We are a consumer toy brand adding a dancing, spinning toy robot to our gift range. A contract factory will make it, and we need a complete design to place with them.

1. Show: standing on two legs, it slides into the splits, spins on the spot and stands up again. The arms rise and fall out of step with the legs, a propeller whirls on its head, and music plays.
2. Pace: one dance in 4 to 6 seconds on part-used cells, with at least one and a half turns.
3. Light in the face, chest, both hands and propeller, and a ring of light on the floor around it.
4. Volume: 200,000 a year.
5. Size standing, arms down and propeller side to side: at most 240 mm high, 155 mm wide and 85 mm deep. At most 320 g with cells.
6. Power: ordinary AA cells and at least 3 hours of play. One switch stops everything. The battery door needs a screwdriver, and its screw must not get lost.
7. Users are aged 3 and up. It must pass EN 71, EN IEC 62115 and ASTM F963.
8. Children will bend the limbs, and hold the body or the blades, while it runs. Nothing may break, and the next dance must work.
9. It must take a 50 N pull on a hand along the arm, and a 50 N thumb push on the face or chest.
10. Use: indoors, on hard, level floors.
11. Cost: this is a cheap toy. After safety, unit cost matters most.
12. Branding and shipping: a flat place for our 20 × 10 mm rating label. It ships assembled, with the propeller kept from knocking in transit.

---

The dance sets the layout. Three things must move at very different speeds: a propeller at around a thousand rpm, a spin of 1.5 turns within about a third of a 5 second dance, and limbs that cycle once per dance. Three motors would do it, but they need a controller and position sensing, which a cheap toy can't carry. One motor with three take-offs from one gear train keeps everything in time by itself.

**Spinning without a lifting foot**

Driving the feet to spin the toy would mean taking power through hips that swing widely. A pedestal that comes down between the legs needs its own lift. But the splits already lower the body, so I fix the pedestal's height. The hips sit 57 mm up, and the wheel axles 46.3 mm below and 7.7 mm outboard of them. At 43° of spread the body has sunk 17.5 mm, which is how high the pedestal's disc hangs when the toy stands. At the full 60° the wheels are 12 mm off the floor. The disc grips, so the body turns instead.

I plan on 290 g with cells, or 2.84 N. At 43° the body moves 37 mm per radian of hip, so the two hips together need 2.84 × 37 = 105 mN·m. Through 11 mm levers and a 6 mm crank that is about 51 mN·m at the crank. With friction I allow 80.

A size 130 motor turns at about 9,000 rpm on three half-used cells. The propeller takes 8:1 (1,125 rpm), the pedestal 102:1 (88 rpm) and the crank 697:1 (13 dances a minute). At its rated 0.76 mN·m the motor could give 0.76 × 697 × 0.9⁵ = 0.31 N·m at the crank, enough for standing up with something left for the propeller.

The gears stand in one column in a case 28 mm wide, from the crotch into the head, where the motor lies front to back. They are module 0.5 except the last pair. That pair is module 0.7, 9 and 32 teeth, on the same 14.5 mm centres. When the overload ratchet lets go, its teeth carry 59/3.15 = 19 N, about 30 MPa at the root; module 0.5 there would see over 40.

Arms and legs must be out of step, so one shared slider loses. An eccentric with 5.5 mm throw drives an arm slider, and a crank pin on its face drives a hip slider, 34° ahead. Each slider has slots for two lever pins, so left and right match. The arms swing 58°; the legs go from 7° in to 60° out.

**When a child holds on**

Each drive gets its own release:

- Both crown gears are sprung against the heads of their 3 mm shafts. With 9 N of spring, friction near 0.15 and 7.4 mm of combined radius, the pedestal slips at 10 mN·m. The propeller has a 2.6 N spring and slips at 3, only 0.05 N at the blade tip.
- A 12-tooth face ratchet before the last gear pair lets go at 59 mN·m, or 0.2 N·m at the crank.
- The ratchet can't protect a limb that is forced near dead centre, because there the slider can't turn the crank. So each lever is a sprung acetal ring, clicked on to a notched hub in its limb. Arms let go at 45 mN·m and legs at 170, against about 53 that each hip needs. The next dance drives the limb to its stop and clicks it back.

**Cells, light and leads**

Two cells give 3 V fresh, which leaves nothing for blue lamps once they sag. Three give 4.5 V. They lie crosswise in the back, in a bay 56 × 46 mm. The door has two tabs, a latch and an M2.5 screw in a brass insert; a nylon washer keeps the screw in the door.

Six self-flashing lamps need no controller. A small board carries the melody chip, lamp resistors, polarity guard and a 0.5 A resettable fuse. The speaker is 27 mm across, in the back of the head. The hand leads run through the hollow arms, tied to a pillar on one side of the shoulder and pinched between ribs on the other, so the loop takes the motion. The propeller carries a strip board with five pulsed lamps, fed by a wiper on a 6 mm brass ring and another on its steel shaft. A class 1 laser module in the hub points 20° down and draws the floor ring about half a metre out.

**Making it**

At 200,000 a year moulds pay for themselves, so shells and limbs are ABS halves that part on one plane and draw front and back, with walls of 1.5 and 1.4 mm. Windows, hands and propeller are tinted polycarbonate. Most gears, the cam and the levers are acetal; the sliders that rub on cam and levers are PA6. The pedestal's floor disc is TPE for grip. Headed shafts are cold-formed from wire, and contacts and wipers are stamped. Plain axles, screws, clips and washers are standard.

Propeller, pedestal and ratchet are built on their shafts first, then laid into the open gear case. Arms and legs close round their levers and hang on posts in the rear shell and its shoulder covers. The gearbox is screwed in, and the sliders go over cam and pins in full view. The front shell then closes the body, with eight screws from behind, so a return opens the same way. Cells and door follow. A foam fork sits in the gap under the propeller for shipping.

**Against the list**

- Show: the moves are drawn, and the ratchet passes 0.2 N·m against the 0.08 needed to stand up; balance is to be tested.
- Pace: time met, 4.6 s a dance. The gearing gives 2.3 turns while the pedestal stands; slipping up to speed costs about a quarter turn, which leaves two if the disc grips, at a friction of 10/(2.84 × 11) = 0.32 or more.
- Light: all zones and the floor ring are provided; brightness to be tested.
- Size: met, 217 × 140 × 76 mm. Mass: planned at 290 g, to be weighed.
- Three hours: to be tested. It needs 0.45 A × 3 h = 1.35 Ah, so alkaline cells. The 0.5 A fuse holds only about 0.4 A at 40 °C, so a larger one must be chosen.
- Switch and door: met; the switch breaks the plus line.
- Safety standards: not met while the thigh openings can trap a finger (see below); the rest to be tested, drops included.
- Held or forced: to be tested. Every drive has a release, but the click rings may wear. If crank and propeller are both held, the motor sees about 0.95 mN·m, above its rating; its heating must be worked out before release.
- 50 N push: not shown yet. With the thumb at one end of a lens, one ear takes nearly all of it: its two pegs then see 8 MPa and the visor's ear about 33 MPa, without the notch at its sharp root. Polycarbonate yields near 60, so that root needs a radius. The faceted panes themselves are to be tested.
- 50 N pull: to be tested. The worst place I find is a 2 mm peg of a shoulder cover: 38 N, which is 12 MPa in shear, and 34 MPa in bending if the cement takes no share. ABS yields near 40, so the peg must grow to 2.5 mm, which gives 17 MPa.
- Floor: designed for hard floors; grip to be tested.
- Label: met, 24 × 13 mm.
- Transit: the 4 mm spacer is loose in its 4.3 mm gap and needs thicker foam; to be tested.
- Cost: not costed; the factory must quote before moulds are ordered.

Weak spots still open: the cells pull the centre of mass about 5 mm back, only 8 mm inside the rear wheels' edge and about 101 mm up, so the standing toy tips backward at about 4.5°; the rear wheels must move back. And a ratchet that runs dry lets go nearer 0.25 N·m, with 37 MPa at the teeth, so its grease must be proved to last.

The worst one: a finger at the thigh opening, 14 mm from the hip, can feel 170/14 = 12 N before the joint clicks out. Before the leg and body moulds are cut and the toy is released, each thigh needs a guard that keeps the opening under 5 mm, too narrow for a child's finger, at every angle of the leg; the model that follows has none, and whether one clears the hip levers, sliders and battery leads is still to be checked.

design.py (build123d, millimetres) builds the pieces and their assembly, and ends with product, the parts list, where each made piece names the folder of its shop programs. Its other words: bodies: what moves as one, the first standing still; joins: how the copies of a body hold; joints: a tree, each at 0 in the pose drawn; holds_by: the pair that keeps a setting, or hand, or load; loose: taken away before the rest moves; stops: copies that meet at the end of a range; loops: pins that close a linkage; couples: gears, screws, belts and cables; cables: drawn only; order: each copy with the way it comes from, and how far; show: about six seconds of the product at work; yearly: how many are made in a year; spec: the ratings, loads, sizes and flows of such a product; drives: what moves each axis; tools: tool points with their payload. Part 1 of 3:

FILE: design.py
"""Dancing, spinning toy robot. One motor whirls the propeller, turns the pedestal and cranks the arms and legs."""

import math
from functools import cache

from build123d import *


FRONT, REAR = -1, 1  # the halves of every shell meet at y = 0; the robot's left is +x
WALL, LIMB_WALL, GAP = 1.5, 1.4, 0.1
DRAFT, RIB_DRAFT = 0.6, 0.5  # degrees
LINE_WIDTH, LINE_DEPTH = 0.9, 0.45  # moulded panel lines

# Thread-forming screws and their bosses
SCREW_D, HEAD_D, HEAD_H = 2.3, 4.4, 1.9
PILOT_D, CLEAR_D, WELL_D = 1.9, 2.5, 4.9
PILLAR_D, SLEEVE_D = 4.6, 7.2
SPIGOT, SEAT_Y, PIVOT_FLOOR = 0.8, 2.3, 1.7
POST_D, POST_SPIGOT, PIVOT_BORE, PIN_D = 5.2, 3.6, 5.45, 3.4
LEAD_IN = 0.4

# Head. Rows: x, half height, half depth, fullness
HEAD_Z, EAR_X = 157, 52.5
HEAD = [(0, 35.4, 38, 2), (13, 34.6, 37.1, 2), (26, 32, 34.2, 2), (39, 26.8, 28.2, 2), (EAR_X, 17.8, 18, 2)]
EAR_R, EAR_STEP, EAR_PROUD = 17.4, (3.2, 14.5), 9.2  # the step: height, radius
EAR_NECK, EAR_FLANGE, EAR_GROOVE = 13.6, 15, WALL + 0.2  # what the seam closes on
CROWN_W, CROWN_D, CROWN_R, CROWN_FOOT = 46, 39, 7, (181.8, 183.7)
HEAD_SCREWS = [(26.5, 179.5), (43, 142)]  # these, the grille and the speaker lie at the back
GRILLE_Z, GRILLE_D, GRILLE_RINGS = 153, 1.8, [(5.2, 6), (10.4, 12)]
SPEAKER_D, SPEAKER_Y = 27, 30.6
# Outlines are corners (x, z, radius), anticlockwise; of a symmetric one, the half at +x
VISOR = [(0, 145, 60), (36.9, 151.2, 1), (38.2, 167.4, 1), (26.5, 173.6, 3), (0, 178.2, 100)]
CHEST = [(15.7, 68.2, 1.5), (25.3, 79.6, 1.5), (25.3, 97.6, 1.5), (15.7, 106.6, 1.5)]
VISOR_PEGS, CHEST_PEGS = (41.6, 159, -20), (29.5, 88.5, -19.5)  # x, z and the seat's y
PEG_D, PEG_HEAD, PEG_PITCH = 2, (3.2, 0.9), 7
LENS_EAR_W, LENS_EAR_T = 13, 1.8  # two pegs in each ear bear a thumb on the lens
LENS_WALL, FACET_PITCH, FACET_H = 1.2, 5, 0.9
BROW = [(0, 179.6), (12, 178.7), (23.3, 176.3), (42, 184.5)]  # panel lines, as (x, z)
NAPE = [(0, 175.5), (12, 175.2), (29, 173.5), (40, 184.5)]
CHEEK = [(17.3, 148.5), (23.4, 123.7)]
SMILE = [(0, 130.7), (11, 132.1), (20.2, 135.8)]

# Trunk. Rows: z, half width, depth in front, depth behind (before the back is flattened)
TRUNK = [(40.5, 13, 6.5, 7), (42.5, 17.5, 12, 13), (47, 25, 18.5, 22), (52, 31, 23.5, 32), (56, 35, 26.3, 38), (59, 38.2, 28.3, 41),
         (63, 40.7, 30.1, 43), (71, 41.6, 31.5, 44), (86, 40.8, 32.3, 44), (98, 39.1, 31.5, 44), (106, 37.1, 30.2, 44),
         (114, 34.3, 28, 42), (119, 31.2, 25.8, 32), (122, 28.2, 23.8, 24.5), (123.5, 25.3, 21.5, 20.5)]
FULLNESS = {FRONT: 2.6, REAR: 4}
NECK = [(118, 22, 19, 2.3), (132, 22, 19, 2.3)]
BACK_Y = 31
FLANK_LINES = [[(24, z), (43, z)] for z in (94.4, 91.6, 84.4, 81.6)]
COLLAR_LINE = [(0, 120.3), (16, 120.3), (16, 124)]
BELT_LINES = [[(0, 55.4), (10, 55.6), (19, 56.2)], [(0, 49.4), (9, 50.6), (16, 54.4)]]
SEAM_DOWELS, SEAM_POST_D, DOWEL_L = [(38.4, 75), (36.2, 96)], 4, 2.5  # they keep the trunk's halves flush

# Battery bay, door and switch
CELL_D, CELL_L, CELL_PITCH, BAY_Z = 14.3, 50.3, 15.2, 87.5  # IEC LR6 (AA)
BAY_W, BAY_H, BAY_FLOOR, BAY_WALL = 56, 46, 14.25, 1.4
DOOR_BOTTOM, DOOR_TOP = 62.9, 112.1
DOOR = [(30.8, DOOR_BOTTOM, 1), (29.6, DOOR_TOP, 1)]
DOOR_LINES = [[(0, 100), (21, 100), (25, 110.6)], [(0, 75), (21, 75), (25, 64.4)]]
LABEL = (12, 85, 98)  # half width, bottom, top
DOOR_SCREW, DOOR_SEAT = (-14, 58.2), 27.6
CAPTIVE_D, CAPTIVE_L, CAPTIVE_NECK = 2.5, 8, (1.8, 5)  # M2.5, in a brass insert
RETAINER = (1.9, 5, 0.8)  # inside, outside, thick: the screw is driven through it once, and then stays in the door
INSERT_D, INSERT_L, INSERT_BOSS = 3.5, 4, 7
DOOR_TAB_X, DOOR_TAB_W, TAB_REACH = 14, 8, 1.8
RIDGE_L, RIDGE_W, DOOR_RIB_X = 42, 4.2, 16  # what keeps the cells in place
LATCH_X, LATCH_W, LATCH_Z, LATCH_DEPTH = 14, 8.4, 57, 11
BARB, THUMB_Z, HOOK_Y = 0.6, 50, (27.9, 29.3)  # the thumb plate ends clear of the sloping back
SWITCH_Z, SWITCH_Y, SWITCH_BODY, SWITCH_THROW = 55.5, 28.5, (12, 5.5, 6), 3
RECESS_W, RECESS_H = 14.4, 6.4  # round the switch's slider; it leaves a blunt lip on the sloping back
CONTACT_T, CONTACT_W, CONTACT_H = 0.4, 10, 11.5
TAB_W, TAB_L, DIMPLE_D, DIMPLE_H = 3, 3.5, 1.8, 0.9
CONTACT_SLOT, LIP_T, LIP_H, LIP_GAP = 0.65, 1.25, 12.5, 6.4  # a cell's pip passes between the lips; its flat end stops 0.6 short of the dimple
CELL_SPRING = (4.8, 0.45, 3, 7)  # outside, wire, active coils, free length: 5 N

# Click joints. Each lever is a sprung ring with two nubs, on a notched hub in its limb. A limb that is forced or held
# clicks out (arm 45 mN m, leg 170 mN m) before a pin or slider yields; the next dance takes it to its stop and clicks it back in
CLICK_R, CLICK_GAP, NUB_R, NUB_H, NOTCH_FLANK = 4.1, 0.05, 0.5, 0.4, 40
NUB_ANGLE, RING_END, LEVER_W = 130, 142, 3  # degrees from the lever; the width of its neck

# Arms, about the shoulder pivot, x outward
SHOULDER_X, SHOULDER_Z, SHOULDER_R = 36, 112.4, 9.7
ARM_ROOT_R, ARM_ROOT_Y, ARM_NECK, ARM_NECK_W = 7.3, 3.3, (12.5, -8.7), 8
COVER_PEGS = (26.4, 112, 9.6)  # x, z and the seat's y
COVER_EAR = [(-12.2, -6.6, 1.5), (-6, -6.6, 1.5), (-2.7, -3.8, 0), (-4.4, 0, 0), (-6.6, 3.8, 0), (-8.4, 5.7, 1), (-12.2, 5.7, 1.5)]
ARM_LEVER, ARM_LEVER_ANGLE, ARM_WINDOW = 12, 10, 77  # the window: degrees to each side of the lever
ARM_RING, ARM_BOSS = (1, -1.8, 0.6), 4.8  # thickness, front, back; the lamp's leads pass behind it
LEAD_GRIP, LEAD_GAP = 10, 0.56  # ribs this far along the neck pinch the lamp's leads
UPPER_ARM = [(7.6, -26.2, 3), (23.6, -16.6, 2.5), (19, -6, 40), (13.4, 4.4, 2), (2.9, -10.6, 2)]
FOREARM = [(17, -43.2, 3), (31, -40, 3), (31.4, -28.5, 40), (28, -14, 2.5), (7.8, -26.8, 3), (11.6, -35.5, 30)]
ELBOW = [(12.6, -29, 2), (26, -21, 2), (20.2, -11.6, 2), (8.4, -19.4, 2)]
UPPER_PANEL_TOP, PANEL_H, PANEL_INSET = [(14.1, 2.9, 2), (3.4, -12.4, 2)], 0.4, 3.6
UPPER_DEPTH, ELBOW_DEPTH, FORE_DEPTH = 8.6, 6.4, 9.4
LIMB_ROLL, WAIST_ROLL, FOOT_ROLL = 3, 2.6, 3.6  # how far the rims roll in
ARM_SCREWS = [(13.8, -15), (22.4, -31)]
WRIST, WRIST_ANGLE = (23.9, -41.7), 13
WRIST_W, WRIST_L, WRIST_FLANGE = 8.9, 2.3, 11
# Hands, about the wrist
PALM = [(-6.2, -7.4, 3), (1.5, -12.6, 4), (6.4, -13, 1.5), (6.6, -6.5, 10), (5.6, -0.3, 1.3), (-6.4, -0.3, 1.3)]
HAND_PLATE = [(4, -12.4, 0.9), (7.4, -12.4, 0.9), (7.6, -7.6, 4), (6.2, -1.2, 0.9), (3.4, -2.2, 0.9)]
THUMB = [(-8.8, -10.2, 1.3), (-5.6, -12.6, 1.3), (-1, -6.4, 1.3), (-4.9, -3.8, 1.3)]
PALM_DEPTH, PLATE_DEPTH, THUMB_DEPTH = 5.7, 4.6, 6.5
# Side, depth, knuckle and tip of each finger; their sides are flat
FINGERS = [(FRONT, 6.1, 5.5, (-2.8, -17.2)), (FRONT, 3.1, 5.9, (-5.6, -18.4)), (REAR, 3.1, 5.9, (-7.6, -17.2)), (REAR, 6.1, 5.5, (-6.4, -15.4))]
LAMP_DEPTH, LED_PITCH, LED_LEG = 5, 2.5, 4

# Legs, about the hip pivot, x outward
HIP_X, HIP_Z, HIP_R, HIP_DEPTH = 25.5, 57, 10.8, 21.4
LEG_ROOT_R, LEG_ROOT_Y, LEG_NECK, LEG_NECK_W = 7.8, 5, (3.4, -12.2), 11
LEG_LEVER, LEG_LEVER_ANGLE, LEG_WINDOW = 11, 36, 83
LEG_RING, LEG_BOSS = (1.2, -3.5, 3.5), 5.8
THIGH = [(-5.8, -25, 3), (16.4, -17, 3), (15.4, -3, 4), (-10.9, -10, 3)]
KNEE = [(-2.6, -30, 3), (17.2, -23.4, 3), (13, -13, 3), (-6.2, -19.4, 3)]
SHIN = [(-2.6, -56.8, 10.2), (15.2, -55.8, 2), (30.2, -34, 3), (15.8, -16.4, 3), (-4.2, -23.8, 3), (-2.8, -39, 30)]
TOE = [(11.6, -55.7, 2), (42.6, -50, 3), (42, -37.4, 7), (22, -32, 3), (10, -41, 3)]
THIGH_DEPTH, KNEE_DEPTH, SHIN_DEPTH, TOE_DEPTH = 13, 11, 17.4, 16.3
SHIN_THINNING, TOE_THINNING = (0.42, -0.002, 0.0085), (-0.09, 0.005, 0)
ANKLE, ANKLE_R, ANKLE_SEAT, ANKLE_BUTTON = (16.7, -39.4), 8.6, 14.7, (4.4, 1.5)  # the button: radius, height
LEG_SCREWS = [(9.8, -14.4), (19.4, -35)]
WHEEL_R, WHEEL_W, WHEEL_RIBS = 10.7, 5, 60
WHEEL_X, WHEEL_Y, WHEEL_PIN_L = 7.7, 8.2, 32
WHEEL_Z = WHEEL_R - HIP_Z
SPLITS = 43  # from this angle of the hips on, the pedestal stands on the floor
HIP_OPENING = [(13.3, 30, 0), (50, 30, 0), (50, 67.1, 0), (31, 67.1, 0), (HIP_X, HIP_Z, 0), (13.3, 51.4, 0)]

# Pedestal
BELL_R, BELL_RIM, BELL_TOP = 17.3, (18.7, 21.6), 36
FLOOR_DISC_Z, STEM_D, STEM_TOP = 17.5, 5.2, 44

# Propeller, about the seam of its blades. Rows: place, half width, height, fullness
PROP_Z, PROP_WALL = 201, 1.2
HUB_R, HUB_H, HUB_UNDER, HUB_BLEND = 12.3, 16, 4.3, 3
BLADE = [(0, 7, 4.2, 3), (11, 7, 4.1, 3), (17, 6.5, 3.4, 3), (26, 6, 3, 3), (50, 6, 3, 3), (55, 6.4, 3.1, 3), (58.5, 5.9, 3, 3), (60, 4.2, 2.5, 3)]
POD = [(0, 7.4, 4, 2.6), (11, 7.4, 3.9, 2.6), (15, 6.7, 3.4, 2.6), (17.4, 5, 2.5, 2.6), (18.5, 2.8, 1.4, 2.6)]
POD_Z, POD_BOX = 7.7, (16, 25.6)
BEADS = [(53.4, 1.25, 5.3), (56.5, 1.4, 4.3)]  # under the tips: x, radius, drop
PROP_PEG_X, PROP_STEM_D = 56.2, 6.6
STRIP, STRIP_Z, STRIP_RIBS, STRIP_HOLE = (104, 7, 0.8), -0.9, (22, 45), 2.3
LEAF_X, LEAF_W, LEAF_T, LEAF_HOLE = -8.5, 1.6, 0.2, 1.7  # a leaf on the strip takes minus from the shaft's tip
LEAF_LEG, LEAF_ARM, LEAF_FREE = 2.2, 9.7, 5  # free, it is bent so many degrees further: 0.7 mm, 0.4 N
RING_D, RING_T, RING_Z, RING_L = 6, 0.4, 183.5, 4.5  # the slip ring
LASER_D, LASER_L, LASER_AT, LASER_TILT = 6, 10, (0, -9.7, 2.9), 20
LEAD_X, LASER_PADS = 3, [(6, 2), (-6, 2)]
PAD_W, PAD_Y, PAD_T, PAD_SLOT, PAD_Z, PAD_PULL = 39.4, (-6, 14), 4, 10.6, 192.25, 75  # the transit spacer, pulled off before play

# Gear train
MODULE, SHIFT, BACKLASH = 0.5, 0.3, 0.05
MOTOR_TEETH, PINION_TEETH, FAST_TEETH, SLOW_TEETH, CROWN_TEETH = 10, 12, 40, 46, 24
MOTOR_STAGE, FAST_STAGE, SLOW_STAGE = (MODULE * count / 2 for count in (MOTOR_TEETH + FAST_TEETH, PINION_TEETH + FAST_TEETH,
                                                                        PINION_TEETH + SLOW_TEETH))
LAST_MODULE, LAST_TEETH, LAST_SHIFTS, ROOT_FILLET = 0.7, (9, 32), (0.35, -0.13), 0.2  # coarser, on the same centres: 30 MPa when the ratchet lets go
CRANK_Z = 77
MOTOR_Z = CRANK_Z + 3 * SLOW_STAGE + FAST_STAGE + MOTOR_STAGE
TOP_GEAR_Z = MOTOR_Z + MOTOR_STAGE
AXLES = [MOTOR_Z - MOTOR_STAGE, *(CRANK_Z + SLOW_STAGE * k for k in (3, 2, 1)), TOP_GEAR_Z]  # four down to the crank, one up to the propeller
GEAR_L, GEAR_W, GEAR_HUB = 5.4, 2, 0.4
GEAR_Y, LAYER = 4.4, 2.6
GEAR_SEATS = [(GEAR_Y, FRONT), (GEAR_Y - LAYER, FRONT), (GEAR_Y - LAYER, REAR), (GEAR_Y, REAR), (GEAR_Y, FRONT)]  # front end, and where the pinion points
AXLE_D, AXLE_L, AXLE_Y = 2, 16, -4.5
IDLER_L, IDLER_BORE, MOTOR_PINION_L, PINION_BORE = 2.8, 2.6, 4.5, 1.94
CROWN_TIP, CROWN_ROOT, CROWN_BACK, CROWN_END, CROWN_RING = 2.7, 3.75, 5, 8.4, (5.8, 6.9)  # heights above the pinion's axis; radii of the teeth
KNURL_L, KNURL_FIT, POINT = 7, 0.01, 0.3  # every knurl stands 0.1 proud, so it grips its seat by 0.2
CRANK_D, CRANK_L, CRANK_TIP, JOURNAL_D = 2.5, 21.7, (2.3, 4.3), 4.4  # the tip: across, long
BORE_FLOOR = 0.8  # a gear is pressed on until its shaft stands on this
CRANK_GEAR_Y, CRANK_GEAR_W = GEAR_Y + IDLER_L + 0.2, 2.7
MOTOR_D, MOTOR_FLATS, MOTOR_L = 20.1, 15.1, 25  # size 130
MOTOR_Y, MOTOR_TAG_X, MOTOR_FINGER_Z = -0.1, 3.2, 5
VOLTS, MOTOR_RPM = 4.5, 9000  # under load, on three half-used cells

# The two upright shafts. Each crown gear is sprung against its shaft's head, and slips when the shaft is held
SHAFT_D, SHAFT_L, SHAFT_HEAD, SHAFT_NECK, SHAFT_TIP = 3, 39, (7.6, 1), (3.5, 7.6), (2, 2.25)  # head, neck and tip: across, long
SLIP_SLEEVE, SLIP_FLANGE, SLIP_SEAT, SLIP_END = 5.2, 9.2, 10.2, 12.15  # two diameters, two heights
SLIP_SPRING = (8.9, 0.7, 2, 9.4)  # 9 N: the pedestal slips at 10 mN m
PROPELLER_SPRING = (8.5, 0.55, 2, 8)
CLIP_GROOVE, CLIP_D, CLIP_T, WASHER_T = 2.3, 6, 0.6, 0.5  # DIN 6799 and ISO 7089

# Face ratchet in the fourth gear, shut on an axle of its own before it goes into the case. It lets go at 59 mN m,
# 0.2 N m at the crank: two and a half times what standing up takes
CLUTCH_Z, CLUTCH_Y, CLUTCH_HUB, CLUTCH_WEB = AXLES[3], 1.6, 3.4, 0.9
DOGS, DOG_RING, DOG_H = 12, (4, 6.1), 0.5
CLUTCH_FLANGE, CLUTCH_PINION_L, SHIM_T = (12.6, 0.8), 4.2, 0.3
CLUTCH_SPRING, CLUTCH_SPRING_L = (4.2, 0.5, 5, 9.8), 7.2  # 6.5 N in mesh, 7.8 N on the crests
CLUTCH_JOURNAL, CLUTCH_COLLAR, CLUTCH_TIP = 2, (4.4, 0.7), (1.8, 4.8)  # the axle's front end; collar and tip: across, long

# Gear case and what is screwed to it
CASE_R, CASE_WALL, CASE_DEPTH, NOSE_W = 14, 1.4, {FRONT: 8.7, REAR: 11.8}, 11
CASE_BOTTOM, CASE_TOP = 44.6, 179.4
CASE_SCREWS = [(way * x, z) for x, z in ((7.9, 48.5), (16.5, 76), (16.5, 133)) for way in (-1, 1)]
CASE_DOWELS = [(-15.4, 91), (15.4, 140.5)]
WIPER_X, WIPER_T, WIPER_RISE, WIPER_FOOT = 14.5, 0.3, 12, 5.2
WIPER_KNEE, WIPER_BEND, WIPER_FREE = 4.5, 6, 6  # free, the arm is bent so many degrees further: 1 mm, 0.3 N
WIPER_SCREWS = [(-WIPER_X, 169.3, SHAFT_D / 2), (WIPER_X, 173.7, RING_D / 2)]  # x, z and the radius wiped
MOUNTS, LAMPS = [(18.5, 97.5), (19.6, 148)], [(19, 161), (21.5, 85)]
LUG_D, LUG_T, LAMP_LUG_D, DOWEL_LUG_D = 6.4, 1.5, 7, 4.2
RIMMED_LUG_D, MOUNT_RIM, MOUNT_COLLAR = 8.2, 3.4, (7, 1.2)
GUSSET_L, GUSSET_T, GUSSET_Y, GUSSET_SLOPE = 9, 1.1, 2, 15
TIE_Y, TIE_W, TIE_T = 6, 2.5, 1
BOARD, BOARD_Z, BOARD_Y = (28, 18.4, 1), 127.3, -10.9
BOARD_PIN, PAD_PITCH = 6.6, 1.7
POWER_WIRE, LAMP_WIRE, ROTOR_WIRE = 0.8, 0.6, 0.5  # over the insulation

# Cam and sliders
ECCENTRIC, ECCENTRIC_D = 5.5, 16  # for the arms
THROW, CRANK_PIN_D, HIP_BIAS = 6, 4, 1.5  # for the legs
SLIDER_T, ARM_SLIDER_Y, HIP_SLIDER_Y, CROSSBAR_Y = 2, -8.9, -11.1, -3.7
GUIDE_Z, GUIDE_D, GUIDE_END = (58.5, 98), 4.4, -13.3
STEM_W, TAIL_W, YOKE_RIM, BAR_H, CHEEK_T = 10.8, 16, 3.5, 7.6, 2.6


def polar(radius, angle):
    return radius * math.cos(math.radians(angle)), radius * math.sin(math.radians(angle))


ARM_PIN, LEG_PIN = polar(ARM_LEVER, 180 - ARM_LEVER_ANGLE), polar(LEG_LEVER, 180 - LEG_LEVER_ANGLE)
CRANK_LEAD = math.degrees(math.acos((LEG_PIN[1] - HIP_BIAS) / THROW))  # the legs move this far ahead of the arms
CRANK_PIN = polar(THROW, 90 - CRANK_LEAD)
ARM_SWING = ARM_LEVER_ANGLE - math.degrees(math.asin((ARM_PIN[1] - 2 * ECCENTRIC) / ARM_LEVER))
LEG_SWING = [LEG_LEVER_ANGLE - math.degrees(math.asin((HIP_BIAS + way * THROW) / LEG_LEVER)) for way in (1, -1)]
CELL_Y, CELL_Z = BAY_FLOOR + CELL_D / 2, [BAY_Z + CELL_PITCH * k for k in (1, 0, -1)]
CONTACT_X, SWITCH_FACE = BAY_W / 2 - CONTACT_T, SWITCH_Y - BAY_WALL
SPRING_L = 2 * CONTACT_X - DIMPLE_H - CELL_L
INSERT_Y, RETAINER_Y = DOOR_SEAT + BAY_WALL - CAPTIVE_NECK[1], DOOR_SEAT - RETAINER[2] - GAP
PLAIN_AXLES = [z for z in AXLES if z != CLUTCH_Z]
COLLAR_Y = CLUTCH_Y - SHIM_T - CLUTCH_SPRING_L
CLUTCH_AXLE_Y = COLLAR_Y - CLUTCH_COLLAR[1] - CLUTCH_JOURNAL
SHAFT_TOP = TOP_GEAR_Z + CROWN_ROOT + SHAFT_L
CASE_FLOOR = CASE_WALL - CASE_DEPTH[FRONT]
DOG_Y = CLUTCH_Y + CLUTCH_HUB + CLUTCH_WEB
REAR_THRUST = DOG_Y + CLUTCH_PINION_L + GAP
WASHER_H = CASE_R + GAP / 2
CLIP_H = WASHER_H + WASHER_T
CUT, KEEP = Mode.SUBTRACT, Mode.INTERSECT
BASE = (Align.CENTER, Align.CENTER, Align.MIN)


# ---------------------------------------------------------------- sketches and plain features

def both(places):
    return [(way * x, *rest) for x, *rest in places for way in (1, -1)]


def symmetric(half):
    return half + [(-x, z, r) for x, z, r in reversed(half) if x]


def oblong(x0, x1, z0, z1, r=0):
    (x0, x1), (z0, z1) = sorted((x0, x1)), sorted((z0, z1))
    return [(x0, z0, r), (x1, z0, r), (x1, z1, r), (x0, z1, r)]


def outline(corners, inset=0):
    """Lines and arcs round anticlockwise corners (x, y, radius), drawn inset further in."""
    points, bends = [Vector(x, y) for x, y, _ in corners], []
    for k, (p, (_, _, r)) in enumerate(zip(points, corners)):
        a, b = (p - points[k - 1]).normalized(), (points[(k + 1) % len(points)] - p).normalized()
        turn = math.atan2(a.cross(b).Z, a.dot(b))
        inward = Vector(-a.Y - b.Y, a.X + b.X).normalized()
        r = r and max(r - math.copysign(1, turn) * inset, 0.4 * r)
        p = p + inward * (inset / math.cos(turn / 2))
        leg = r * abs(math.tan(turn / 2))
        bends.append((p - a * leg, p + inward * math.copysign(r / math.cos(turn / 2) - r, turn), p + b * leg))
    edges = []
    for bend, after in zip(bends, bends[1:] + bends[:1]):
        if (bend[2] - bend[0]).length > 1e-6:
            edges.append(Edge.make_three_point_arc(*bend))
        edges.append(Edge.make_line(bend[2], after[0]))
    return Wire(edges)


def slab(corners, y0, y1, draft=0, inset=0):
    """An outline in x and z, extruded from y0 to y1; it narrows by draft."""
    face = Plane.XZ.offset(-y0) * Face(outline(corners, inset))
    way = Vector(0, y1 - y0, 0)
    face = face if face.normal_at().dot(way) > 0 else -face
    return Solid.extrude_taper(face, way, draft) if draft else Solid.extrude(face, way)


def plinth(corners, z0, z1, draft=0, inset=0):
    """The same for an outline in x and y, from z0 to z1."""
    return slab(corners, -z0, -z1, draft, inset).rotate(Axis.X, -90)


def block(x0, x1, y0, y1, z0, z1, draft=0):
    return slab(oblong(x0, x1, z0, z1), y0, y1, draft)


def rod(x, z, d, y0, y1, draft=0):
    """A round post along y, d across at y0; it narrows by draft."""
    plane, length = Plane((x, y0, z), (1, 0, 0), (0, y1 - y0, 0)), abs(y1 - y0)
    if draft:
        return Solid.make_cone(d / 2, d / 2 - length * math.tan(math.radians(draft)), length, plane)
    return Solid.make_cylinder(d / 2, length, plane)


def upright(x, y, d, z0, z1, draft=0):
    return rod(x, y, d, -z0, -z1, draft).rotate(Axis.X, -90)


def slot(a, b, width):
    """Corners of a round-ended bar from a to b."""
    a, b = Vector(*a), Vector(*b)
    along = (b - a).normalized() * (width / 2)
    across = Vector(-along.Y, along.X)
    return [(p.X, p.Y, width / 2 - 0.05) for p in (a - along - across, b + along - across, b + along + across, a - along + across)]


def turned(profile):
    """A revolve about z. Points are (r, z); a list of points among them is a smooth curve from the point before."""
    edges, last = [], profile[0]
    for step in profile[1:] + profile[:1]:
        through = [Vector(r, 0, z) for r, z in ([last, *step] if isinstance(step, list) else [last, step])]
        last = step[-1] if isinstance(step, list) else step
        edges.append(Edge.make_line(*through) if len(through) == 2 else Edge.make_three_point_arc(*through) if len(through) == 3 else Edge.make_spline(through))
    return Solid.revolve(Face(Wire(edges)), 360, Axis.Z)


def cap(r, low, top):
    """For a revolve: the arc of a ball's cap from (r, low) to its pole."""
    radius = (r ** 2 + (top - low) ** 2) / (2 * (top - low))
    return [(r / 2, top - radius * (1 - math.sqrt(1 - (r / 2 / radius) ** 2))), (0, top)]


def pillar(x, z, side, length):
    """A boss that a screw cuts into."""
    return rod(x, z, PILLAR_D, -side * 3, side * length, -DRAFT)


def sleeve(x, z, length):
    """A boss of a rear half, round a screw's well."""
    return rod(x, z, SLEEVE_D, -3, length, -DRAFT)


def pilot(x, z, y0, y1):
    way = math.copysign(1, y1 - y0)
    return rod(x, z, PILOT_D, y0, y1, DRAFT).fuse(rod(x, z, PILOT_D + 0.7, y0 - way * 0.1, y0 + way * 0.5, 35))


def well(x, z, seat=SEAT_Y):
    return rod(x, z, WELL_D, seat, 45, -DRAFT)


def lead_in(x, z, d, y, way, size=LEAD_IN):
    """The chamfer at the mouth of a hole that runs from y along way."""
    return rod(x, z, d + 2 * size + 0.2, y - way * 0.1, y + way * (size + 0.1), 45)


def spigot(x, z):
    """On the front half of a pivot post."""
    return rod(x, z, POST_SPIGOT + 0.2, -0.1, SPIGOT - 0.1, 10)


def socket(x, z):
    """In the rear half of a pivot post."""
    return rod(x, z, POST_SPIGOT + 0.3, -0.1, SPIGOT, 10)


def across_x(points, x, width):
    """A profile in y and z, so wide about x."""
    return Solid.extrude(Face(Wire.make_polygon([(x - width / 2, y, z) for y, z in points])), (width, 0, 0))


# ---------------------------------------------------------------- sculpted bodies

def between(rows, s):
    """The row at s, on curves that pass through the rows without overshooting them."""
    s = min(max(s, rows[0][0]), rows[-1][0])
    k = max(i for i in range(len(rows) - 1) if rows[i][0] <= s)
    h, out = rows[k + 1][0] - rows[k][0], []
    t = (s - rows[k][0]) / h
    for c in range(1, len(rows[0])):
        rates = [(b[c] - a[c]) / (b[0] - a[0]) for a, b in zip(rows, rows[1:])]
        slopes = [rates[0], *((p + q) / 2 * min(1, 4 * min(p / q, q / p)) if p * q > 0 else 0 for p, q in zip(rates, rates[1:])), rates[-1]]
        out.append((1 + 2 * t) * (1 - t) ** 2 * rows[k][c] + t * (1 - t) ** 2 * h * slopes[k] + t * t * (3 - 2 * t) * rows[k + 1][c]
                   + t * t * (t - 1) * h * slopes[k + 1])
    return out


def inside(rows, s, wall):
    """Half width, depth and fullness at s, one wall under the surface."""
    near = [(between(rows, s + wall * math.sin(k * math.pi / 24)), wall * math.cos(k * math.pi / 24)) for k in (range(-11, 12) if wall else [0])]
    return min(r[0] - less for r, less in near), min(r[1] - less for r, less in near), between(rows, s)[2]


def mirrored(rows):
    return [(-s, *rest) for s, *rest in reversed(rows[1:])] + rows


def arch(s, half, depth, n, past, tilt):
    """One section: a superellipse that leans in and tilts for draft, and starts past the parting."""
    lean = (depth + past) * math.tan(math.radians(1.5)) * (n > 2)
    rays = [math.pi * k / 14 for k in range(15)]
    unit = [(math.cos(t) / r, math.sin(t) / r) for t in rays for r in [(abs(math.cos(t)) ** n + abs(math.sin(t)) ** n) ** (1 / n)]]
    points = [Vector(s - tilt * rise, (half - lean * v) * u, rise) for u, v in unit for rise in [(depth + past) * v - past]]
    ends = [Vector(-tilt * rise, -lean, rise) * (math.pi / 14) for rise in (depth + past, -depth - past)]
    return Wire([Edge.make_spline(points, ends, parameters=list(range(15)), scale=False), Edge.make_line(points[-1], points[0])])


def evenly(points, steps, weights):
    """Those of the points that lie at even steps: a loft through uneven sections bulges."""
    run = [0]
    for a, b in zip(points, points[1:]):
        run.append(run[-1] + math.hypot(*(w * (p - q) for w, p, q in zip(weights, a, b))))
    return [min(zip(run, points), key=lambda p: abs(p[0] - run[-1] * k / steps))[1] for k in range(steps + 1)]


def hull(rows, plane, steps, wall=0):
    """Half of a smooth body along the plane's x, rising along its z. With wall: the room inside."""
    first, last = rows[0][0] + wall, rows[-1][0] - wall
    fine = [(s, *inside(rows, s, wall)) for k in range(201) for s in [first + (last - first) * k / 200]]
    tilt = lambda s: math.tan(math.radians(0.7)) * (2 * s - first - last) / (last - first)
    return Solid.make_loft([plane * arch(*row, 0.5 + wall / 5, tilt(row[0])) for row in evenly(fine, steps, (1, 1, 1))])


def cushion(corners, depth, roll, side, wall=0, thinning=(0, 0, 0)):
    """Half of a padded body: an outline whose rim rolls over to a face at depth.

    thinning: (a, b, c) takes a + b x + c z of the depth.
    """
    past, sections = 0.5 + wall / 5, []
    a, b, c = thinning
    counts = [max(2, round(edge.length / 3)) for edge in outline(corners).edges()]
    curve = [(math.sin(t) ** 0.7, 1 - math.cos(t) ** 0.7) for k in range(401) for t in [math.radians(84) * (k / 400) ** 1.5]]
    for rise, draw in evenly(curve, 13, (depth, roll * 1.5)):
        rise, draw = rise / curve[-1][0], draw / curve[-1][1]
        edges = outline(corners, wall + (roll - 0.7 * wall) * draw + depth * rise * math.tan(math.radians(1.5)) - 0.1).edges()
        rim = [edge @ (k / count) for edge, count in zip(edges, counts) for k in range(count)]
        poles = [(p.X, side * ((depth * (1 - a - b * p.X - c * p.Y) - wall + past) * rise - past), p.Y) for p in rim]
        sections.append(Wire([Edge.make_bspline(poles, range(len(poles) + 1), 3, periodic=True)]))
    return Solid.make_loft(sections)


def beyond(side):
    """All that lies past the parting, for the half on that side."""
    return block(-90, 90, 0, -side * 30, -90, 230)


def trunk_rows(side):
    return [(z, half, front if side == FRONT else rear, FULLNESS[side]) for z, half, front, rear in TRUNK]


@cache
def head(side, wall=0):
    return hull(mirrored(HEAD), Plane((0, 0, HEAD_Z), (1, 0, 0), (0, side, 0)), 16, wall)


@cache
def trunk(side, wall=0):
    body = hull(trunk_rows(side), Plane((0, 0, 0), (0, 0, 1), (0, side, 0)), 31, wall)
    return body.cut(block(-50, 50, BACK_Y - wall, 50, 30, 130)) if side == REAR else body


@cache
def skin(side, wall=0):
    """Head, neck, trunk and hip balls as one body."""
    r, depth = HIP_R - wall, HIP_DEPTH - wall
    ball = turned([(0, -1), (r + 0.03, -1), (r - 0.3, depth - r + 0.4), cap(r - 0.3, depth - r + 0.4, depth)])
    with BuildPart() as body:
        add(trunk(side, wall))
        add(hull(NECK, Plane((0, 0, 0), (0, 0, 1), (0, side, 0)), 1, wall))
        add(head(side, wall))
        add([Pos(x, 0, z) * Rot(-90 * side, 0, 0) * Rot(0, 0, -90 * side) * ball for x, z in both([(HIP_X, HIP_Z)])])
    return body.part


def panel_lines(paths, side, start=1.2, width=LINE_WIDTH, draft=0):
    """Shallow grooves along paths seen from the front; a path that starts at x = 0 runs on across the middle."""
    bands = []
    for path in paths:
        left = [(-x, z) for x, z in path]
        for line in [left[:0:-1] + path] if path[0][0] == 0 else [path, left]:
            p = [Vector(*q) for q in line]
            ways = [(b - a).normalized() for a, b in zip(p, p[1:])]
            across = [Vector(-a.Y - b.Y, a.X + b.X) * (width / 2 / (1 + a.dot(b))) for a, b in zip(ways[:1] + ways, ways + ways[-1:])]
            rim = [q - n for q, n in zip(p, across)] + [q + n for q, n in zip(p, across)][::-1]
            bands.append(slab([(q.X, q.Y, 0) for q in rim], side * start, side * 45, draft))
    return bands


def capsule(r, way):
    """The shoulder ball, drawn out into the trunk."""
    body = turned([(0, -16), (r, -16), (r, 0), [polar(r, 45), (0, r)]])
    return Pos(way * SHOULDER_X, 0, SHOULDER_Z) * Rot(0, 90 * way, 0) * Rot(0, 0, 90) * body


def crown_window(inset=0, draft=0):
    """Its sides lean in from the seam, for draft."""
    half = [(CROWN_W / 2 - 0.3, -CROWN_D / 2, CROWN_R), (CROWN_W / 2 + 0.2, 0, 0), (CROWN_W / 2 - 0.3, CROWN_D / 2, CROWN_R)]
    return plinth(symmetric(half), CROWN_FOOT[0], PROP_Z, draft, inset)


@cache
def seam_openings(side):
    """Where ears, crown, shoulders, legs and stem pass through the seam."""
    with BuildPart() as hip:
        add(slab(HIP_OPENING, -side * 3, side * (THIGH_DEPTH + 0.7), DRAFT, -0.15))
        add(rod(HIP_X, HIP_Z, 2 * HIP_R + 0.3, side * (LEG_ROOT_Y + 0.4), side * 30, -DRAFT), mode=CUT)
        add(rod(HIP_X, HIP_Z, 2 * LEG_ROOT_R - 1, -side * 4, side * 30), mode=CUT)
    ears = [Pos(way * EAR_X, 0, HEAD_Z) * Rot(0, 90 * way, 0) * Rot(0, 0, 90 * way * side) * upright(0, 0, 2 * (EAR_NECK + GAP), -3, 15)
            for way in (1, -1)]
    return [hip.part, hip.part.mirror(Plane.YZ), *ears, *(capsule(SHOULDER_R + GAP, way) for way in (1, -1)), crown_window(),
            upright(0, 0, STEM_D + 0.8, BELL_TOP, STEM_TOP)]


def hip_posts(side):
    """Half of each hip pivot, and the ribs that the leg bears against."""
    posts = [rod(x, HIP_Z, POST_D, -side * 3, side * 33, -RIB_DRAFT) for x in (HIP_X, -HIP_X)]
    if side == REAR:
        return posts + [rod(x, HIP_Z, SLEEVE_D + 0.4, LEG_ROOT_Y + 0.2, 33, -DRAFT) for x in (HIP_X, -HIP_X)]
    return posts + [block(x - 0.5, x + 0.5, -LEG_ROOT_Y - 0.2, -30, HIP_Z - 3.9, HIP_Z + 3.9, -RIB_DRAFT) for x in (HIP_X, -HIP_X)]


def hip_roofs(side):
    """Ribs that close the leg openings from above."""
    x, z, _ = HIP_OPENING[3]
    return [block(way * (x - 2.2), way * 45, -side * 3, side * 35, z + 0.35, z + 1.45, -RIB_DRAFT) for way in (1, -1)]


def crown_shelf(side):
    """Its ramp lifts the crown's foot as the shell comes on."""
    low, high = CROWN_FOOT[0] - 2.2, CROWN_FOOT[0] - 0.3
    shelf = block(-6, 6, side * 12.5, side * 30, low, high, -RIB_DRAFT)
    return shelf.cut(across_x([(side * 12, high - 1.1), (side * 17, high + 0.2), (side * 12, high + 0.2)], 0, 14))


def seam_posts(side):
    return [rod(x, z, SEAM_POST_D, -side * 3, side * 30, -RIB_DRAFT) for x, z in both(SEAM_DOWELS)]


# ---------------------------------------------------------------- shells

def peg_pairs(*places):
    return both([(x, z + way * PEG_PITCH / 2, y) for x, z, y in places for way in (1, -1)])


def lens_pegs():
    return peg_pairs(VISOR_PEGS, CHEST_PEGS)


def cover_pegs(side):
    return [(x, z, side * y) for x, z, y in peg_pairs(COVER_PEGS)]


def peg_posts(places):
    return [rod(x, z, 4, y, math.copysign(35, y), -DRAFT) for x, z, y in places]


def locating_pegs(side):
    """The ears of the shoulder covers are cemented on these"""
    return [rod(x, z, PEG_D, y + side, y - side * LIMB_WALL, DRAFT).fuse(rod(x, z, PEG_D - 0.05, y - side * LIMB_WALL, y - side * (LIMB_WALL + 0.8), 25))
            for x, z, y in cover_pegs(side)]


def make_front_shell(staked=True):
    (width, height), hips = PEG_HEAD, both([(HIP_X, HIP_Z)])
    with BuildPart() as room:
        add(skin(FRONT, WALL))
        add([pillar(x, z, FRONT, 35) for x, z in both(HEAD_SCREWS)] + hip_posts(FRONT) + hip_roofs(FRONT) + [crown_shelf(FRONT)], mode=CUT)
        add(peg_posts(lens_pegs() + cover_pegs(FRONT)) + seam_posts(FRONT), mode=CUT)
    with BuildPart() as lines:
        add(panel_lines([BROW, CHEEK, SMILE, COLLAR_LINE, *BELT_LINES], FRONT) + panel_lines(FLANK_LINES, FRONT, width=0.6, draft=-DRAFT))
        add(skin(FRONT, LINE_DEPTH), mode=CUT)
    with BuildPart() as shell:
        add(skin(FRONT))
        add(beyond(FRONT), mode=CUT)
        add(lines.part, mode=CUT)
        add(room.part, mode=CUT)
        add(seam_openings(FRONT), mode=CUT)
        add([slab(symmetric(window), -22.5, -45, DRAFT) for window in (VISOR, CHEST)], mode=CUT)
        add([rod(x, z, PILLAR_D - 0.1, -1, SPIGOT - 0.1) for x, z in both(HEAD_SCREWS)] + [spigot(x, z) for x, z in hips])
        add([pilot(x, z, SPIGOT - 0.1, -15) for x, z in both(HEAD_SCREWS) + hips], mode=CUT)
        add([rod(x, z, PEG_D, -1, DOWEL_L, 1) for x, z in both(SEAM_DOWELS)] + locating_pegs(FRONT))
        # The pegs are melted over the ears of the lenses
        add([rod(x, z, PEG_D, y - 1, y + LENS_EAR_T + (0 if staked else height * (width / PEG_D) ** 2), DRAFT) for x, z, y in lens_pegs()])
        if staked:
            add([rod(x, z, width, y + LENS_EAR_T, y + LENS_EAR_T + height) for x, z, y in lens_pegs()])
    return shell.part


def bay(inset=0):
    return slab(oblong(-BAY_W / 2, BAY_W / 2, BAY_Z - BAY_H / 2, BAY_Z + BAY_H / 2), BAY_FLOOR + inset, 40, -RIB_DRAFT, inset)


def ridges():
    """What parts the three cells."""
    return [block(-RIDGE_L / 2, RIDGE_L / 2, BAY_FLOOR, BAY_FLOOR + 4.5, z - RIDGE_W / 2, z + RIDGE_W / 2, 19)
            for z in (BAY_Z - CELL_PITCH / 2, BAY_Z + CELL_PITCH / 2)]


def contact_tabs():
    """End, link, link, end: x and z of the tail, and the cells that the contact spans."""
    return [(way * CONTACT_X, z, cells) for way, z, cells in ((1, CELL_Z[0], 1), (-1, CELL_Z[0], 2), (1, CELL_Z[2], 2), (-1, CELL_Z[2], 1))]


def contact_holder(x, z, cells):
    """Ribs with lips, which a contact slides down behind. They are open in front of each cell."""
    way, top = math.copysign(1, x), BAY_FLOOR + LIP_H
    poles = sorted(z + way * CELL_PITCH * k for k in range(cells))
    low, high, inner = poles[0] - CONTACT_W / 2 - GAP, poles[-1] + CONTACT_W / 2 + GAP, BAY_W / 2 - CONTACT_SLOT
    with BuildPart() as holder:
        add(block(way * (inner - LIP_T), way * (BAY_W / 2 + 0.6), BAY_FLOOR, top, low - LIP_T, high + LIP_T, RIB_DRAFT))
        add(block(way * inner, way * (BAY_W / 2 + 1), BAY_FLOOR, top, low, high, -RIB_DRAFT), mode=CUT)
        add([block(way * 20, way * BAY_W / 2, BAY_FLOOR, top, pole - LIP_GAP / 2, pole + LIP_GAP / 2, -RIB_DRAFT) for pole in poles], mode=CUT)
    return holder.part


def latch_seat(more=0):
    """The recess under the latch's thumb plate."""
    half = LATCH_W / 2 + 0.4 + more
    return block(LATCH_X - half, LATCH_X + half, HOOK_Y[1] - more, 33, THUMB_Z - 3, DOOR_BOTTOM + GAP)


@cache
def back_pockets():
    """All that is sunk into the back from outside."""
    with BuildPart() as pockets:
        add(bay())
        add(ridges() + [contact_holder(*tab) for tab in contact_tabs()], mode=CUT)
        add(slab(symmetric(DOOR), BACK_Y - WALL, 40, inset=-0.2))
        add([slab(slot(DOOR_SCREW, (DOOR_SCREW[0], DOOR_BOTTOM + 1), 8), DOOR_SEAT, 40), latch_seat()])
        add([rod(*DOOR_SCREW, INSERT_D, INSERT_Y - INSERT_L - 0.5, INSERT_Y), rod(*DOOR_SCREW, INSERT_D + 0.2, INSERT_Y, DOOR_SEAT, -DRAFT),
             rod(*DOOR_SCREW, RETAINER[1] + 0.2, RETAINER_Y, DOOR_SEAT + 1)])
        add(block(-RECESS_W / 2, RECESS_W / 2, SWITCH_Y, 40, SWITCH_Z - RECESS_H / 2, SWITCH_Z + RECESS_H / 2))
        add([well(x, z) for x, z in both(HEAD_SCREWS + [(SHOULDER_X, SHOULDER_Z)])]
            + [well(x, HIP_Z, LEG_ROOT_Y + PIVOT_FLOOR) for x in (HIP_X, -HIP_X)])
    return pockets.part


def grille():
    return [(0, GRILLE_Z)] + [(x, GRILLE_Z + z) for r, count in GRILLE_RINGS for k in range(count) for x, z in [polar(r, 90 + 360 * k / count)]]

def gussets(x, z):
    """Two ribs, outward and upward, that run out toward the tip of a tall pillar."""
    ribs = [block(x, x + math.copysign(GUSSET_L, x), 38, GUSSET_Y, z - GUSSET_T / 2, z + GUSSET_T / 2, RIB_DRAFT),
            block(x - GUSSET_T / 2, x + GUSSET_T / 2, 38, GUSSET_Y, z, z + GUSSET_L, RIB_DRAFT)]
    return [rib & rod(x, z, PILLAR_D - 0.2, GUSSET_Y, 39, -GUSSET_SLOPE) for rib in ribs]


def make_rear_shell():
    width, depth, height = SWITCH_BODY
    with BuildPart() as speaker_ring:
        add(rod(0, GRILLE_Z, SPEAKER_D + 2.6, SPEAKER_Y - 3, 40, -1))
        add([rod(0, GRILLE_Z, SPEAKER_D + 0.3, SPEAKER_Y - 3, SPEAKER_Y), rod(0, GRILLE_Z, SPEAKER_D - 2, SPEAKER_Y - 3, 40, 1)], mode=CUT)
    with BuildPart() as switch_seat:
        add(block(-8.6, 8.6, SWITCH_FACE, 33, SWITCH_Z - 5, SWITCH_Z + 5))
        add([block(way * (width / 2 + GAP), way * (width / 2 + 1.3), SWITCH_FACE - 3, SWITCH_FACE, SWITCH_Z - height / 2,
                   SWITCH_Z + height / 2) for way in (1, -1)])
    with BuildPart() as room:
        add(skin(REAR, WALL))
        add([bay(-BAY_WALL), slab(symmetric(DOOR), BACK_Y - WALL - BAY_WALL, 33, inset=-1.5)], mode=CUT)
        add([slab(slot(DOOR_SCREW, (DOOR_SCREW[0], DOOR_BOTTOM + 1), 10.6), DOOR_SEAT - BAY_WALL, 33),
             rod(*DOOR_SCREW, INSERT_BOSS, INSERT_Y - INSERT_L - 1.7, 28, -DRAFT), switch_seat.part, latch_seat(HOOK_Y[1] - HOOK_Y[0])], mode=CUT)
        add([sleeve(x, z, 35) for x, z in both(HEAD_SCREWS + [(SHOULDER_X, SHOULDER_Z)])] + hip_posts(REAR) + hip_roofs(REAR)
            + [crown_shelf(REAR), speaker_ring.part], mode=CUT)
        add([pillar(x, z, REAR, BAY_FLOOR - 0.5 if z < CELL_Z[0] else 38) for x, z in both(MOUNTS)], mode=CUT)
        add([gusset for x, z in both(MOUNTS[1:]) for gusset in gussets(x, z)], mode=CUT)
        add(peg_posts(cover_pegs(REAR)) + seam_posts(REAR), mode=CUT)
    with BuildPart() as lines:
        add(panel_lines([NAPE], REAR))
        add(head(REAR, LINE_DEPTH), mode=CUT)
    with BuildPart() as shell:
        add(skin(REAR))
        add(beyond(REAR), mode=CUT)
        add(lines.part, mode=CUT)
        add(room.part, mode=CUT)
        add(seam_openings(REAR), mode=CUT)
        add(back_pockets(), mode=CUT)
        add([rod(x, z, GRILLE_D, 33, 45) for x, z in grille()], mode=CUT)
        add([rod(x, z, PILLAR_D + 0.2, -1, SPIGOT) for x, z in both(HEAD_SCREWS)], mode=CUT)
        add([rod(x, z, CLEAR_D, -1, 8) for x, z in both(HEAD_SCREWS + [(HIP_X, HIP_Z)])], mode=CUT)
        add([pilot(x, z, 0, 12) for x, z in both(MOUNTS)] + [socket(x, HIP_Z) for x in (HIP_X, -HIP_X)], mode=CUT)
        add([hole for x, z in both(SEAM_DOWELS) for hole in (rod(x, z, PEG_D + GAP, -1, DOWEL_L + 0.5), lead_in(x, z, PEG_D + GAP, 0, REAR))], mode=CUT)
        add(locating_pegs(REAR))
        # Windows for the door's tabs and latch, the switch's slider and the contacts' tails
        add([block(x - DOOR_TAB_W / 2 - 0.4, x + DOOR_TAB_W / 2 + 0.4, 10, BACK_Y - 1.2, BAY_Z + BAY_H / 2 - 0.2, DOOR_TOP + 2.6,
                   RIB_DRAFT) for x in (DOOR_TAB_X, -DOOR_TAB_X)], mode=CUT)
        add(block(LATCH_X - LATCH_W / 2 - 0.4, LATCH_X + LATCH_W / 2 + 0.4, 24, 33, LATCH_Z, DOOR_BOTTOM + 0.1), mode=CUT)
        add(block(-1.9 - SWITCH_THROW / 2, 1.9 + SWITCH_THROW / 2, SWITCH_FACE - 1, 33, SWITCH_Z - 1.9, SWITCH_Z + 1.9), mode=CUT)
        add([block(math.copysign(BAY_W / 2, x), x - math.copysign(0.7, x), 12, BAY_FLOOR + 0.01, z - TAB_W / 2 - 0.2, z + TAB_W / 2 + 0.2)
             for x, z, _ in contact_tabs()], mode=CUT)
    return shell.part


def latch_hollow():
    low = BACK_Y - LATCH_DEPTH + 1.1
    return across_x([(BACK_Y, LATCH_Z + 1.45), (low + 0.6, LATCH_Z + 3), (low, LATCH_Z + 3.5), (low, DOOR_BOTTOM - 1.9),
                     (low + 0.6, DOOR_BOTTOM - 1.4), (BACK_Y, DOOR_BOTTOM - 1.05)], LATCH_X, LATCH_W + 2)


def make_battery_door():
    inner, bottom, top = BACK_Y - WALL, DOOR_BOTTOM, DOOR_TOP
    low, catch = BACK_Y - LATCH_DEPTH, HOOK_Y[0] - 0.2
    with BuildPart() as door:
        add(slab(symmetric(DOOR), inner, BACK_Y))
        add([block(x - 0.45, x + 0.45, inner, CELL_Y + CELL_D / 2 + 0.35, CELL_Z[2] - 4, CELL_Z[0] + 4) for x in (DOOR_RIB_X, -DOOR_RIB_X)])
        add([block(x - DOOR_TAB_W / 2, x + DOOR_TAB_W / 2, inner - 1, inner + 0.2, top - 1.4, top + TAB_REACH) for x in (DOOR_TAB_X, -DOOR_TAB_X)])
        add(slab(slot(DOOR_SCREW, (DOOR_SCREW[0], bottom - 2.6), 7.4), DOOR_SEAT, BACK_Y))
        add([rod(*DOOR_SCREW, WELL_D, DOOR_SEAT + BAY_WALL, 33), rod(*DOOR_SCREW, CAPTIVE_D + 0.2, 20, 33)], mode=CUT)
        # U-shaped latch. A fingertip under the thumb plate lifts the barb with 5 N, and then pulls the door open
        add(across_x([(BACK_Y, bottom + 0.3), (inner, bottom + 0.3), (inner, bottom - 0.1), (low + 1.4, bottom - 0.3), (low, bottom - 1.5),
                      (low, LATCH_Z + 3.1), (low + 1.2, LATCH_Z + 1.9), (catch - 3, LATCH_Z + 1.3), (catch - 1, LATCH_Z - BARB),
                      (catch, LATCH_Z - BARB), (catch, LATCH_Z + 0.6), (inner, LATCH_Z + 0.3), (inner + 0.1, THUMB_Z),
                      (BACK_Y, THUMB_Z)], LATCH_X, LATCH_W))
        add(latch_hollow(), mode=CUT)
        # Label field and panel line
        add([block(-LABEL[0], LABEL[0], BACK_Y - 0.3, 33, *LABEL[1:]), *panel_lines(DOOR_LINES, REAR, BACK_Y - 0.3)], mode=CUT)
    return door.part


def facets(rows, place, corners):
    """What lies behind a lens, faced with small pyramids. place gives a point's row and its distance across."""
    pitch = FACET_PITCH / 2
    low, high = min(z for _, z, _ in corners) - 0.6, max(z for _, z, _ in corners) + 0.6
    across, up = math.ceil((max(x for x, _, _ in corners) + 0.6) / pitch), math.ceil((high - low) / pitch)

    @cache
    def point(i, j):
        x, z = i * pitch, (low + high) / 2 + (j - up / 2) * pitch
        s, u = place(x, z)
        half, depth, n = inside(rows, s, LENS_WALL)
        return Vector(x, -depth * (1 - abs(u / half) ** n) ** (1 / n) + FACET_H * ((i + j) % 2) + 0.15, z)

    faces = []
    for i in range(-across, across):
        for j in range(up):
            a, b, c, d = point(i, j), point(i + 1, j), point(i + 1, j + 1), point(i, j + 1)
            faces += [(a, b, c), (a, c, d)] if (i + j) % 2 == 0 else [(a, b, d), (b, c, d)]
    sides = [[point(i, j) for i in range(-across, across + 1)] for j in (0, up)] + [[point(i, j) for j in range(up + 1)] for i in (-across, across)]
    flat = lambda p: Vector(p.X, 0, p.Z)
    faces += [(*edge, flat(edge[-1]), flat(edge[0])) for edge in sides]
    faces.append([flat(p) for p in (sides[0][0], sides[0][-1], sides[1][-1], sides[1][0])])
    return Solid(Shell([Face(Wire.make_polygon(face)) for face in faces])).fix()


def lens_plug(window):
    return slab(symmetric(window), -17, -45, DRAFT, GAP / 2)


def lens(body, rows, place, window, seat):
    x, z, y = seat
    edge = min(corner[0] for corner in window if corner[0] > x - 6)
    low, high = z - LENS_EAR_W / 2, z + LENS_EAR_W / 2
    with BuildPart() as part:
        add(lens_plug(window))
        add(facets(rows, place, window).cut(*(block(way * (edge - LENS_EAR_T), way * 45, y + LENS_EAR_T, -40, low, high, -DRAFT)
                                              for way in (1, -1))), mode=CUT)
        add(body, mode=KEEP)
        for way in (1, -1):  # ears
            add(block(way * (edge - 1), way * (x + 2.6), y, y + LENS_EAR_T, low, high))
        add([rod(x, z, PEG_D + 0.2, y - 1, y + 3) for x, z, y in lens_pegs()], mode=CUT)
    return part.part


def make_visor():
    return lens(head(FRONT), mirrored(HEAD), lambda x, z: (x, z - HEAD_Z), VISOR, VISOR_PEGS)


def make_chest_lens():
    return lens(trunk(FRONT), trunk_rows(FRONT), lambda x, z: (z, x), CHEST, CHEST_PEGS)


def ear_room(wall=LIMB_WALL):
    r = EAR_NECK - wall
    return turned([(0, -6), (r + 0.3, -6), (r, EAR_STEP[0] - 0.6), cap(r, EAR_STEP[0] - 0.6, EAR_PROUD - wall)])


def make_ear():
    step, r = EAR_STEP
    with BuildPart() as ear:
        add(turned([(0, -EAR_GROOVE - 1.2), (EAR_FLANGE - 0.4, -EAR_GROOVE - 1.2), (EAR_FLANGE, -EAR_GROOVE - 0.8),
                    (EAR_FLANGE, -EAR_GROOVE), (EAR_NECK, -EAR_GROOVE), (EAR_NECK, GAP), (EAR_R, GAP), (EAR_R - 0.1, 0.8),
                    [(EAR_R - 0.9, step - 1), (r + 0.3, step)], (r - 0.2, step), cap(r - 0.2, step, EAR_PROUD)]))
        add(ear_room(), mode=CUT)
    return ear.part


def make_crown():
    with BuildPart() as crown:
        for side in (FRONT, REAR):
            with BuildPart() as half:
                add(crown_window(GAP, DRAFT))
                add(beyond(side), mode=CUT)
                add(head(side), mode=KEEP)
                post = plinth(oblong(-6, 6, side * (CROWN_D / 2 - 2.2), side * (CROWN_D / 2 + 1)), CROWN_FOOT[0], PROP_Z, -DRAFT)
                add(head(side, WALL).cut(post), mode=CUT)
                # The foot lies between shell and shelf
                add(block(-6, 6, side * (CROWN_D / 2 - 2.2), side * (CROWN_D / 2 + 2.4), *CROWN_FOOT))
        add(upright(0, 0, PROP_STEM_D + 1.2, RING_Z, PROP_Z), mode=CUT)
    return crown.part


def shoulder_slot(side):
    """The arm's neck swings in this."""
    corners = [(0, 0), polar(16, -72), (18, 0), polar(16, 56)]
    sector = slab([(SHOULDER_X + x, SHOULDER_Z + z, 0) for x, z in corners], -side, side * (ARM_ROOT_Y + 0.3), DRAFT)
    return sector.cut(rod(SHOULDER_X, SHOULDER_Z, 10, -5, 5))


def shoulder_trim(side):
    """The cover ends just inside the trunk."""
    return slab([(SHOULDER_X + x, SHOULDER_Z + z, 0) for x, z in ((-26, -12), (0.4, -12), (-5, 0), (-12, 12), (-26, 12))], 0, side * 12, -DRAFT)


def cover_ear(side, y0, y1):
    return slab([(SHOULDER_X + x, SHOULDER_Z + z, r) for x, z, r in COVER_EAR], side * y0, side * y1)


def shoulder_cover(side):
    x, z, bearing = SHOULDER_X, SHOULDER_Z, side * (ARM_ROOT_Y + 0.2)
    with BuildPart() as room:
        add(capsule(SHOULDER_R - LIMB_WALL, 1))
        add(rod(x, z, POST_D, -side * 3, side * 12, -RIB_DRAFT), mode=CUT)
        if side == REAR:
            add(rod(x, z, SLEEVE_D, bearing, 12, -DRAFT), mode=CUT)
        else:  # a rib from wall to wall, which stays the post and which the arm bears against
            add(block(x - 0.6, x + 0.6, bearing, -12, z - SHOULDER_R, z + SHOULDER_R, -RIB_DRAFT), mode=CUT)
    with BuildPart() as cover:
        add(capsule(SHOULDER_R, 1))
        add(beyond(side), mode=CUT)
        add(shoulder_trim(side), mode=CUT)
        add(room.part, mode=CUT)
        add(shoulder_slot(side), mode=CUT)
        # Two pegs of the shell place the ear and bear its load, and the halves of the post centre each other
        add(cover_ear(side, COVER_PEGS[2] - LIMB_WALL, COVER_PEGS[2]))
        add([rod(peg_x, peg_z, PEG_D + GAP, 0, 2 * y) for peg_x, peg_z, y in cover_pegs(side) if peg_x > 0], mode=CUT)
        if side == REAR:
            add([well(x, z, ARM_ROOT_Y + PIVOT_FLOOR), rod(x, z, CLEAR_D, -1, 8), socket(x, z)], mode=CUT)
        else:
            add(spigot(x, z))
            add(pilot(x, z, SPIGOT - 0.1, -8.2), mode=CUT)
    return cover.part


def make_left_front_shoulder():
    return shoulder_cover(FRONT)


def make_left_rear_shoulder():
    return shoulder_cover(REAR)


def make_right_front_shoulder():
    return mirror(shoulder_cover(FRONT), Plane.YZ)


def make_right_rear_shoulder():
    return mirror(shoulder_cover(REAR), Plane.YZ)


# ---------------------------------------------------------------- arms and legs

def root(side, wall, radius, depth, neck_end, neck_w):
    """The flat link inside a joint: a disc, and a neck out to the limb."""
    y0, y1 = -side * (0.5 + wall / 5), side * (depth - wall)
    return [rod(0, 0, 2 * (radius - wall), y0, y1, 1), slab(slot((0, 0), neck_end, neck_w - 2 * wall), y0, y1, 1)]


def pivot_bore(side, depth):
    return rod(0, 0, PIVOT_BORE, 0, side * (depth + 1), -RIB_DRAFT).fuse(lead_in(0, 0, PIVOT_BORE, side * depth, -side))


def lever_window(side, radius, depth, angle, half):
    """The rim of a root is open as far as its lever can slip"""
    corners = [(0, 0), *(polar(radius + 0.5, 180 - angle + half * k / 4) for k in range(-4, 5))]
    return slab([(x, z, 0) for x, z in corners], -side, side * (depth - LIMB_WALL), DRAFT)


def click_hub(side, depth, angle):
    """Round a limb's pivot, with a notch for each nub of the lever"""
    flank = math.radians(NOTCH_FLANK)
    apex = CLICK_R - NUB_H + NUB_R - NUB_R / math.cos(flank)
    vee = [(apex, 0, 0.8 * NUB_R), (apex + 1, -1 / math.tan(flank), 0), (apex + 1, 1 / math.tan(flank), 0)]
    notches = [slab(vee, 0, side * depth, RIB_DRAFT).rotate(Axis.Y, angle - 180 + way * NUB_ANGLE) for way in (1, -1)]
    return rod(0, 0, 2 * CLICK_R, 0, side * depth, -RIB_DRAFT).cut(*notches)


def click_ring(thickness, length, y, draft=0):
    """The section at y of a lever, which points along x."""
    less = abs(y) * math.tan(math.radians(draft))
    inner, outer, neck = CLICK_R + CLICK_GAP + less, CLICK_R + CLICK_GAP + thickness - less, LEVER_W - 2 * less
    with BuildSketch() as section:
        Circle(outer)
        Rectangle(length, neck, align=(Align.MIN, Align.CENTER))
        Circle(inner, mode=CUT)
        Polygon((2 * less, 0), polar(2 * outer, RING_END), polar(2 * outer, -RING_END), align=None, mode=CUT)
        with Locations([polar(CLICK_R - NUB_H + NUB_R, way * NUB_ANGLE) for way in (1, -1)]):
            Circle(NUB_R - less)
        fillet([v for v in section.vertices() if abs(abs(v.Y) - neck / 2) < 0.01 and 0 < v.X < outer], 1)
    return Plane.XZ.offset(-y) * section.sketch.face()


def drive_pin(x, y0, y1):
    return rod(x, 0, PIN_D + 0.05, y0, y1 + 0.9, RIB_DRAFT).fuse(rod(x, 0, PIN_D - 0.1, y1 + 0.9, y1, 40))


def make_arm_lever():
    thickness, front, back = ARM_RING
    with BuildPart() as lever:
        extrude(click_ring(thickness, ARM_LEVER, back), back - front, dir=(0, -1, 0))
        add(rod(ARM_LEVER, 0, ARM_BOSS, back, CROSSBAR_Y + 0.4, RIB_DRAFT))
        add(drive_pin(ARM_LEVER, CROSSBAR_Y + 1, CROSSBAR_Y - 3.2))
        add(arm_lever_core(), mode=CUT)
    return lever.part


def arm_lever_core():
    return rod(ARM_LEVER, 0, ARM_BOSS - 2.8, ARM_RING[2], CROSSBAR_Y + 1.6, DRAFT)


def leg_lever_core():
    return rod(LEG_LEVER, 0, LEG_BOSS - 2.6, LEG_RING[2], HIP_SLIDER_Y + 2, DRAFT)
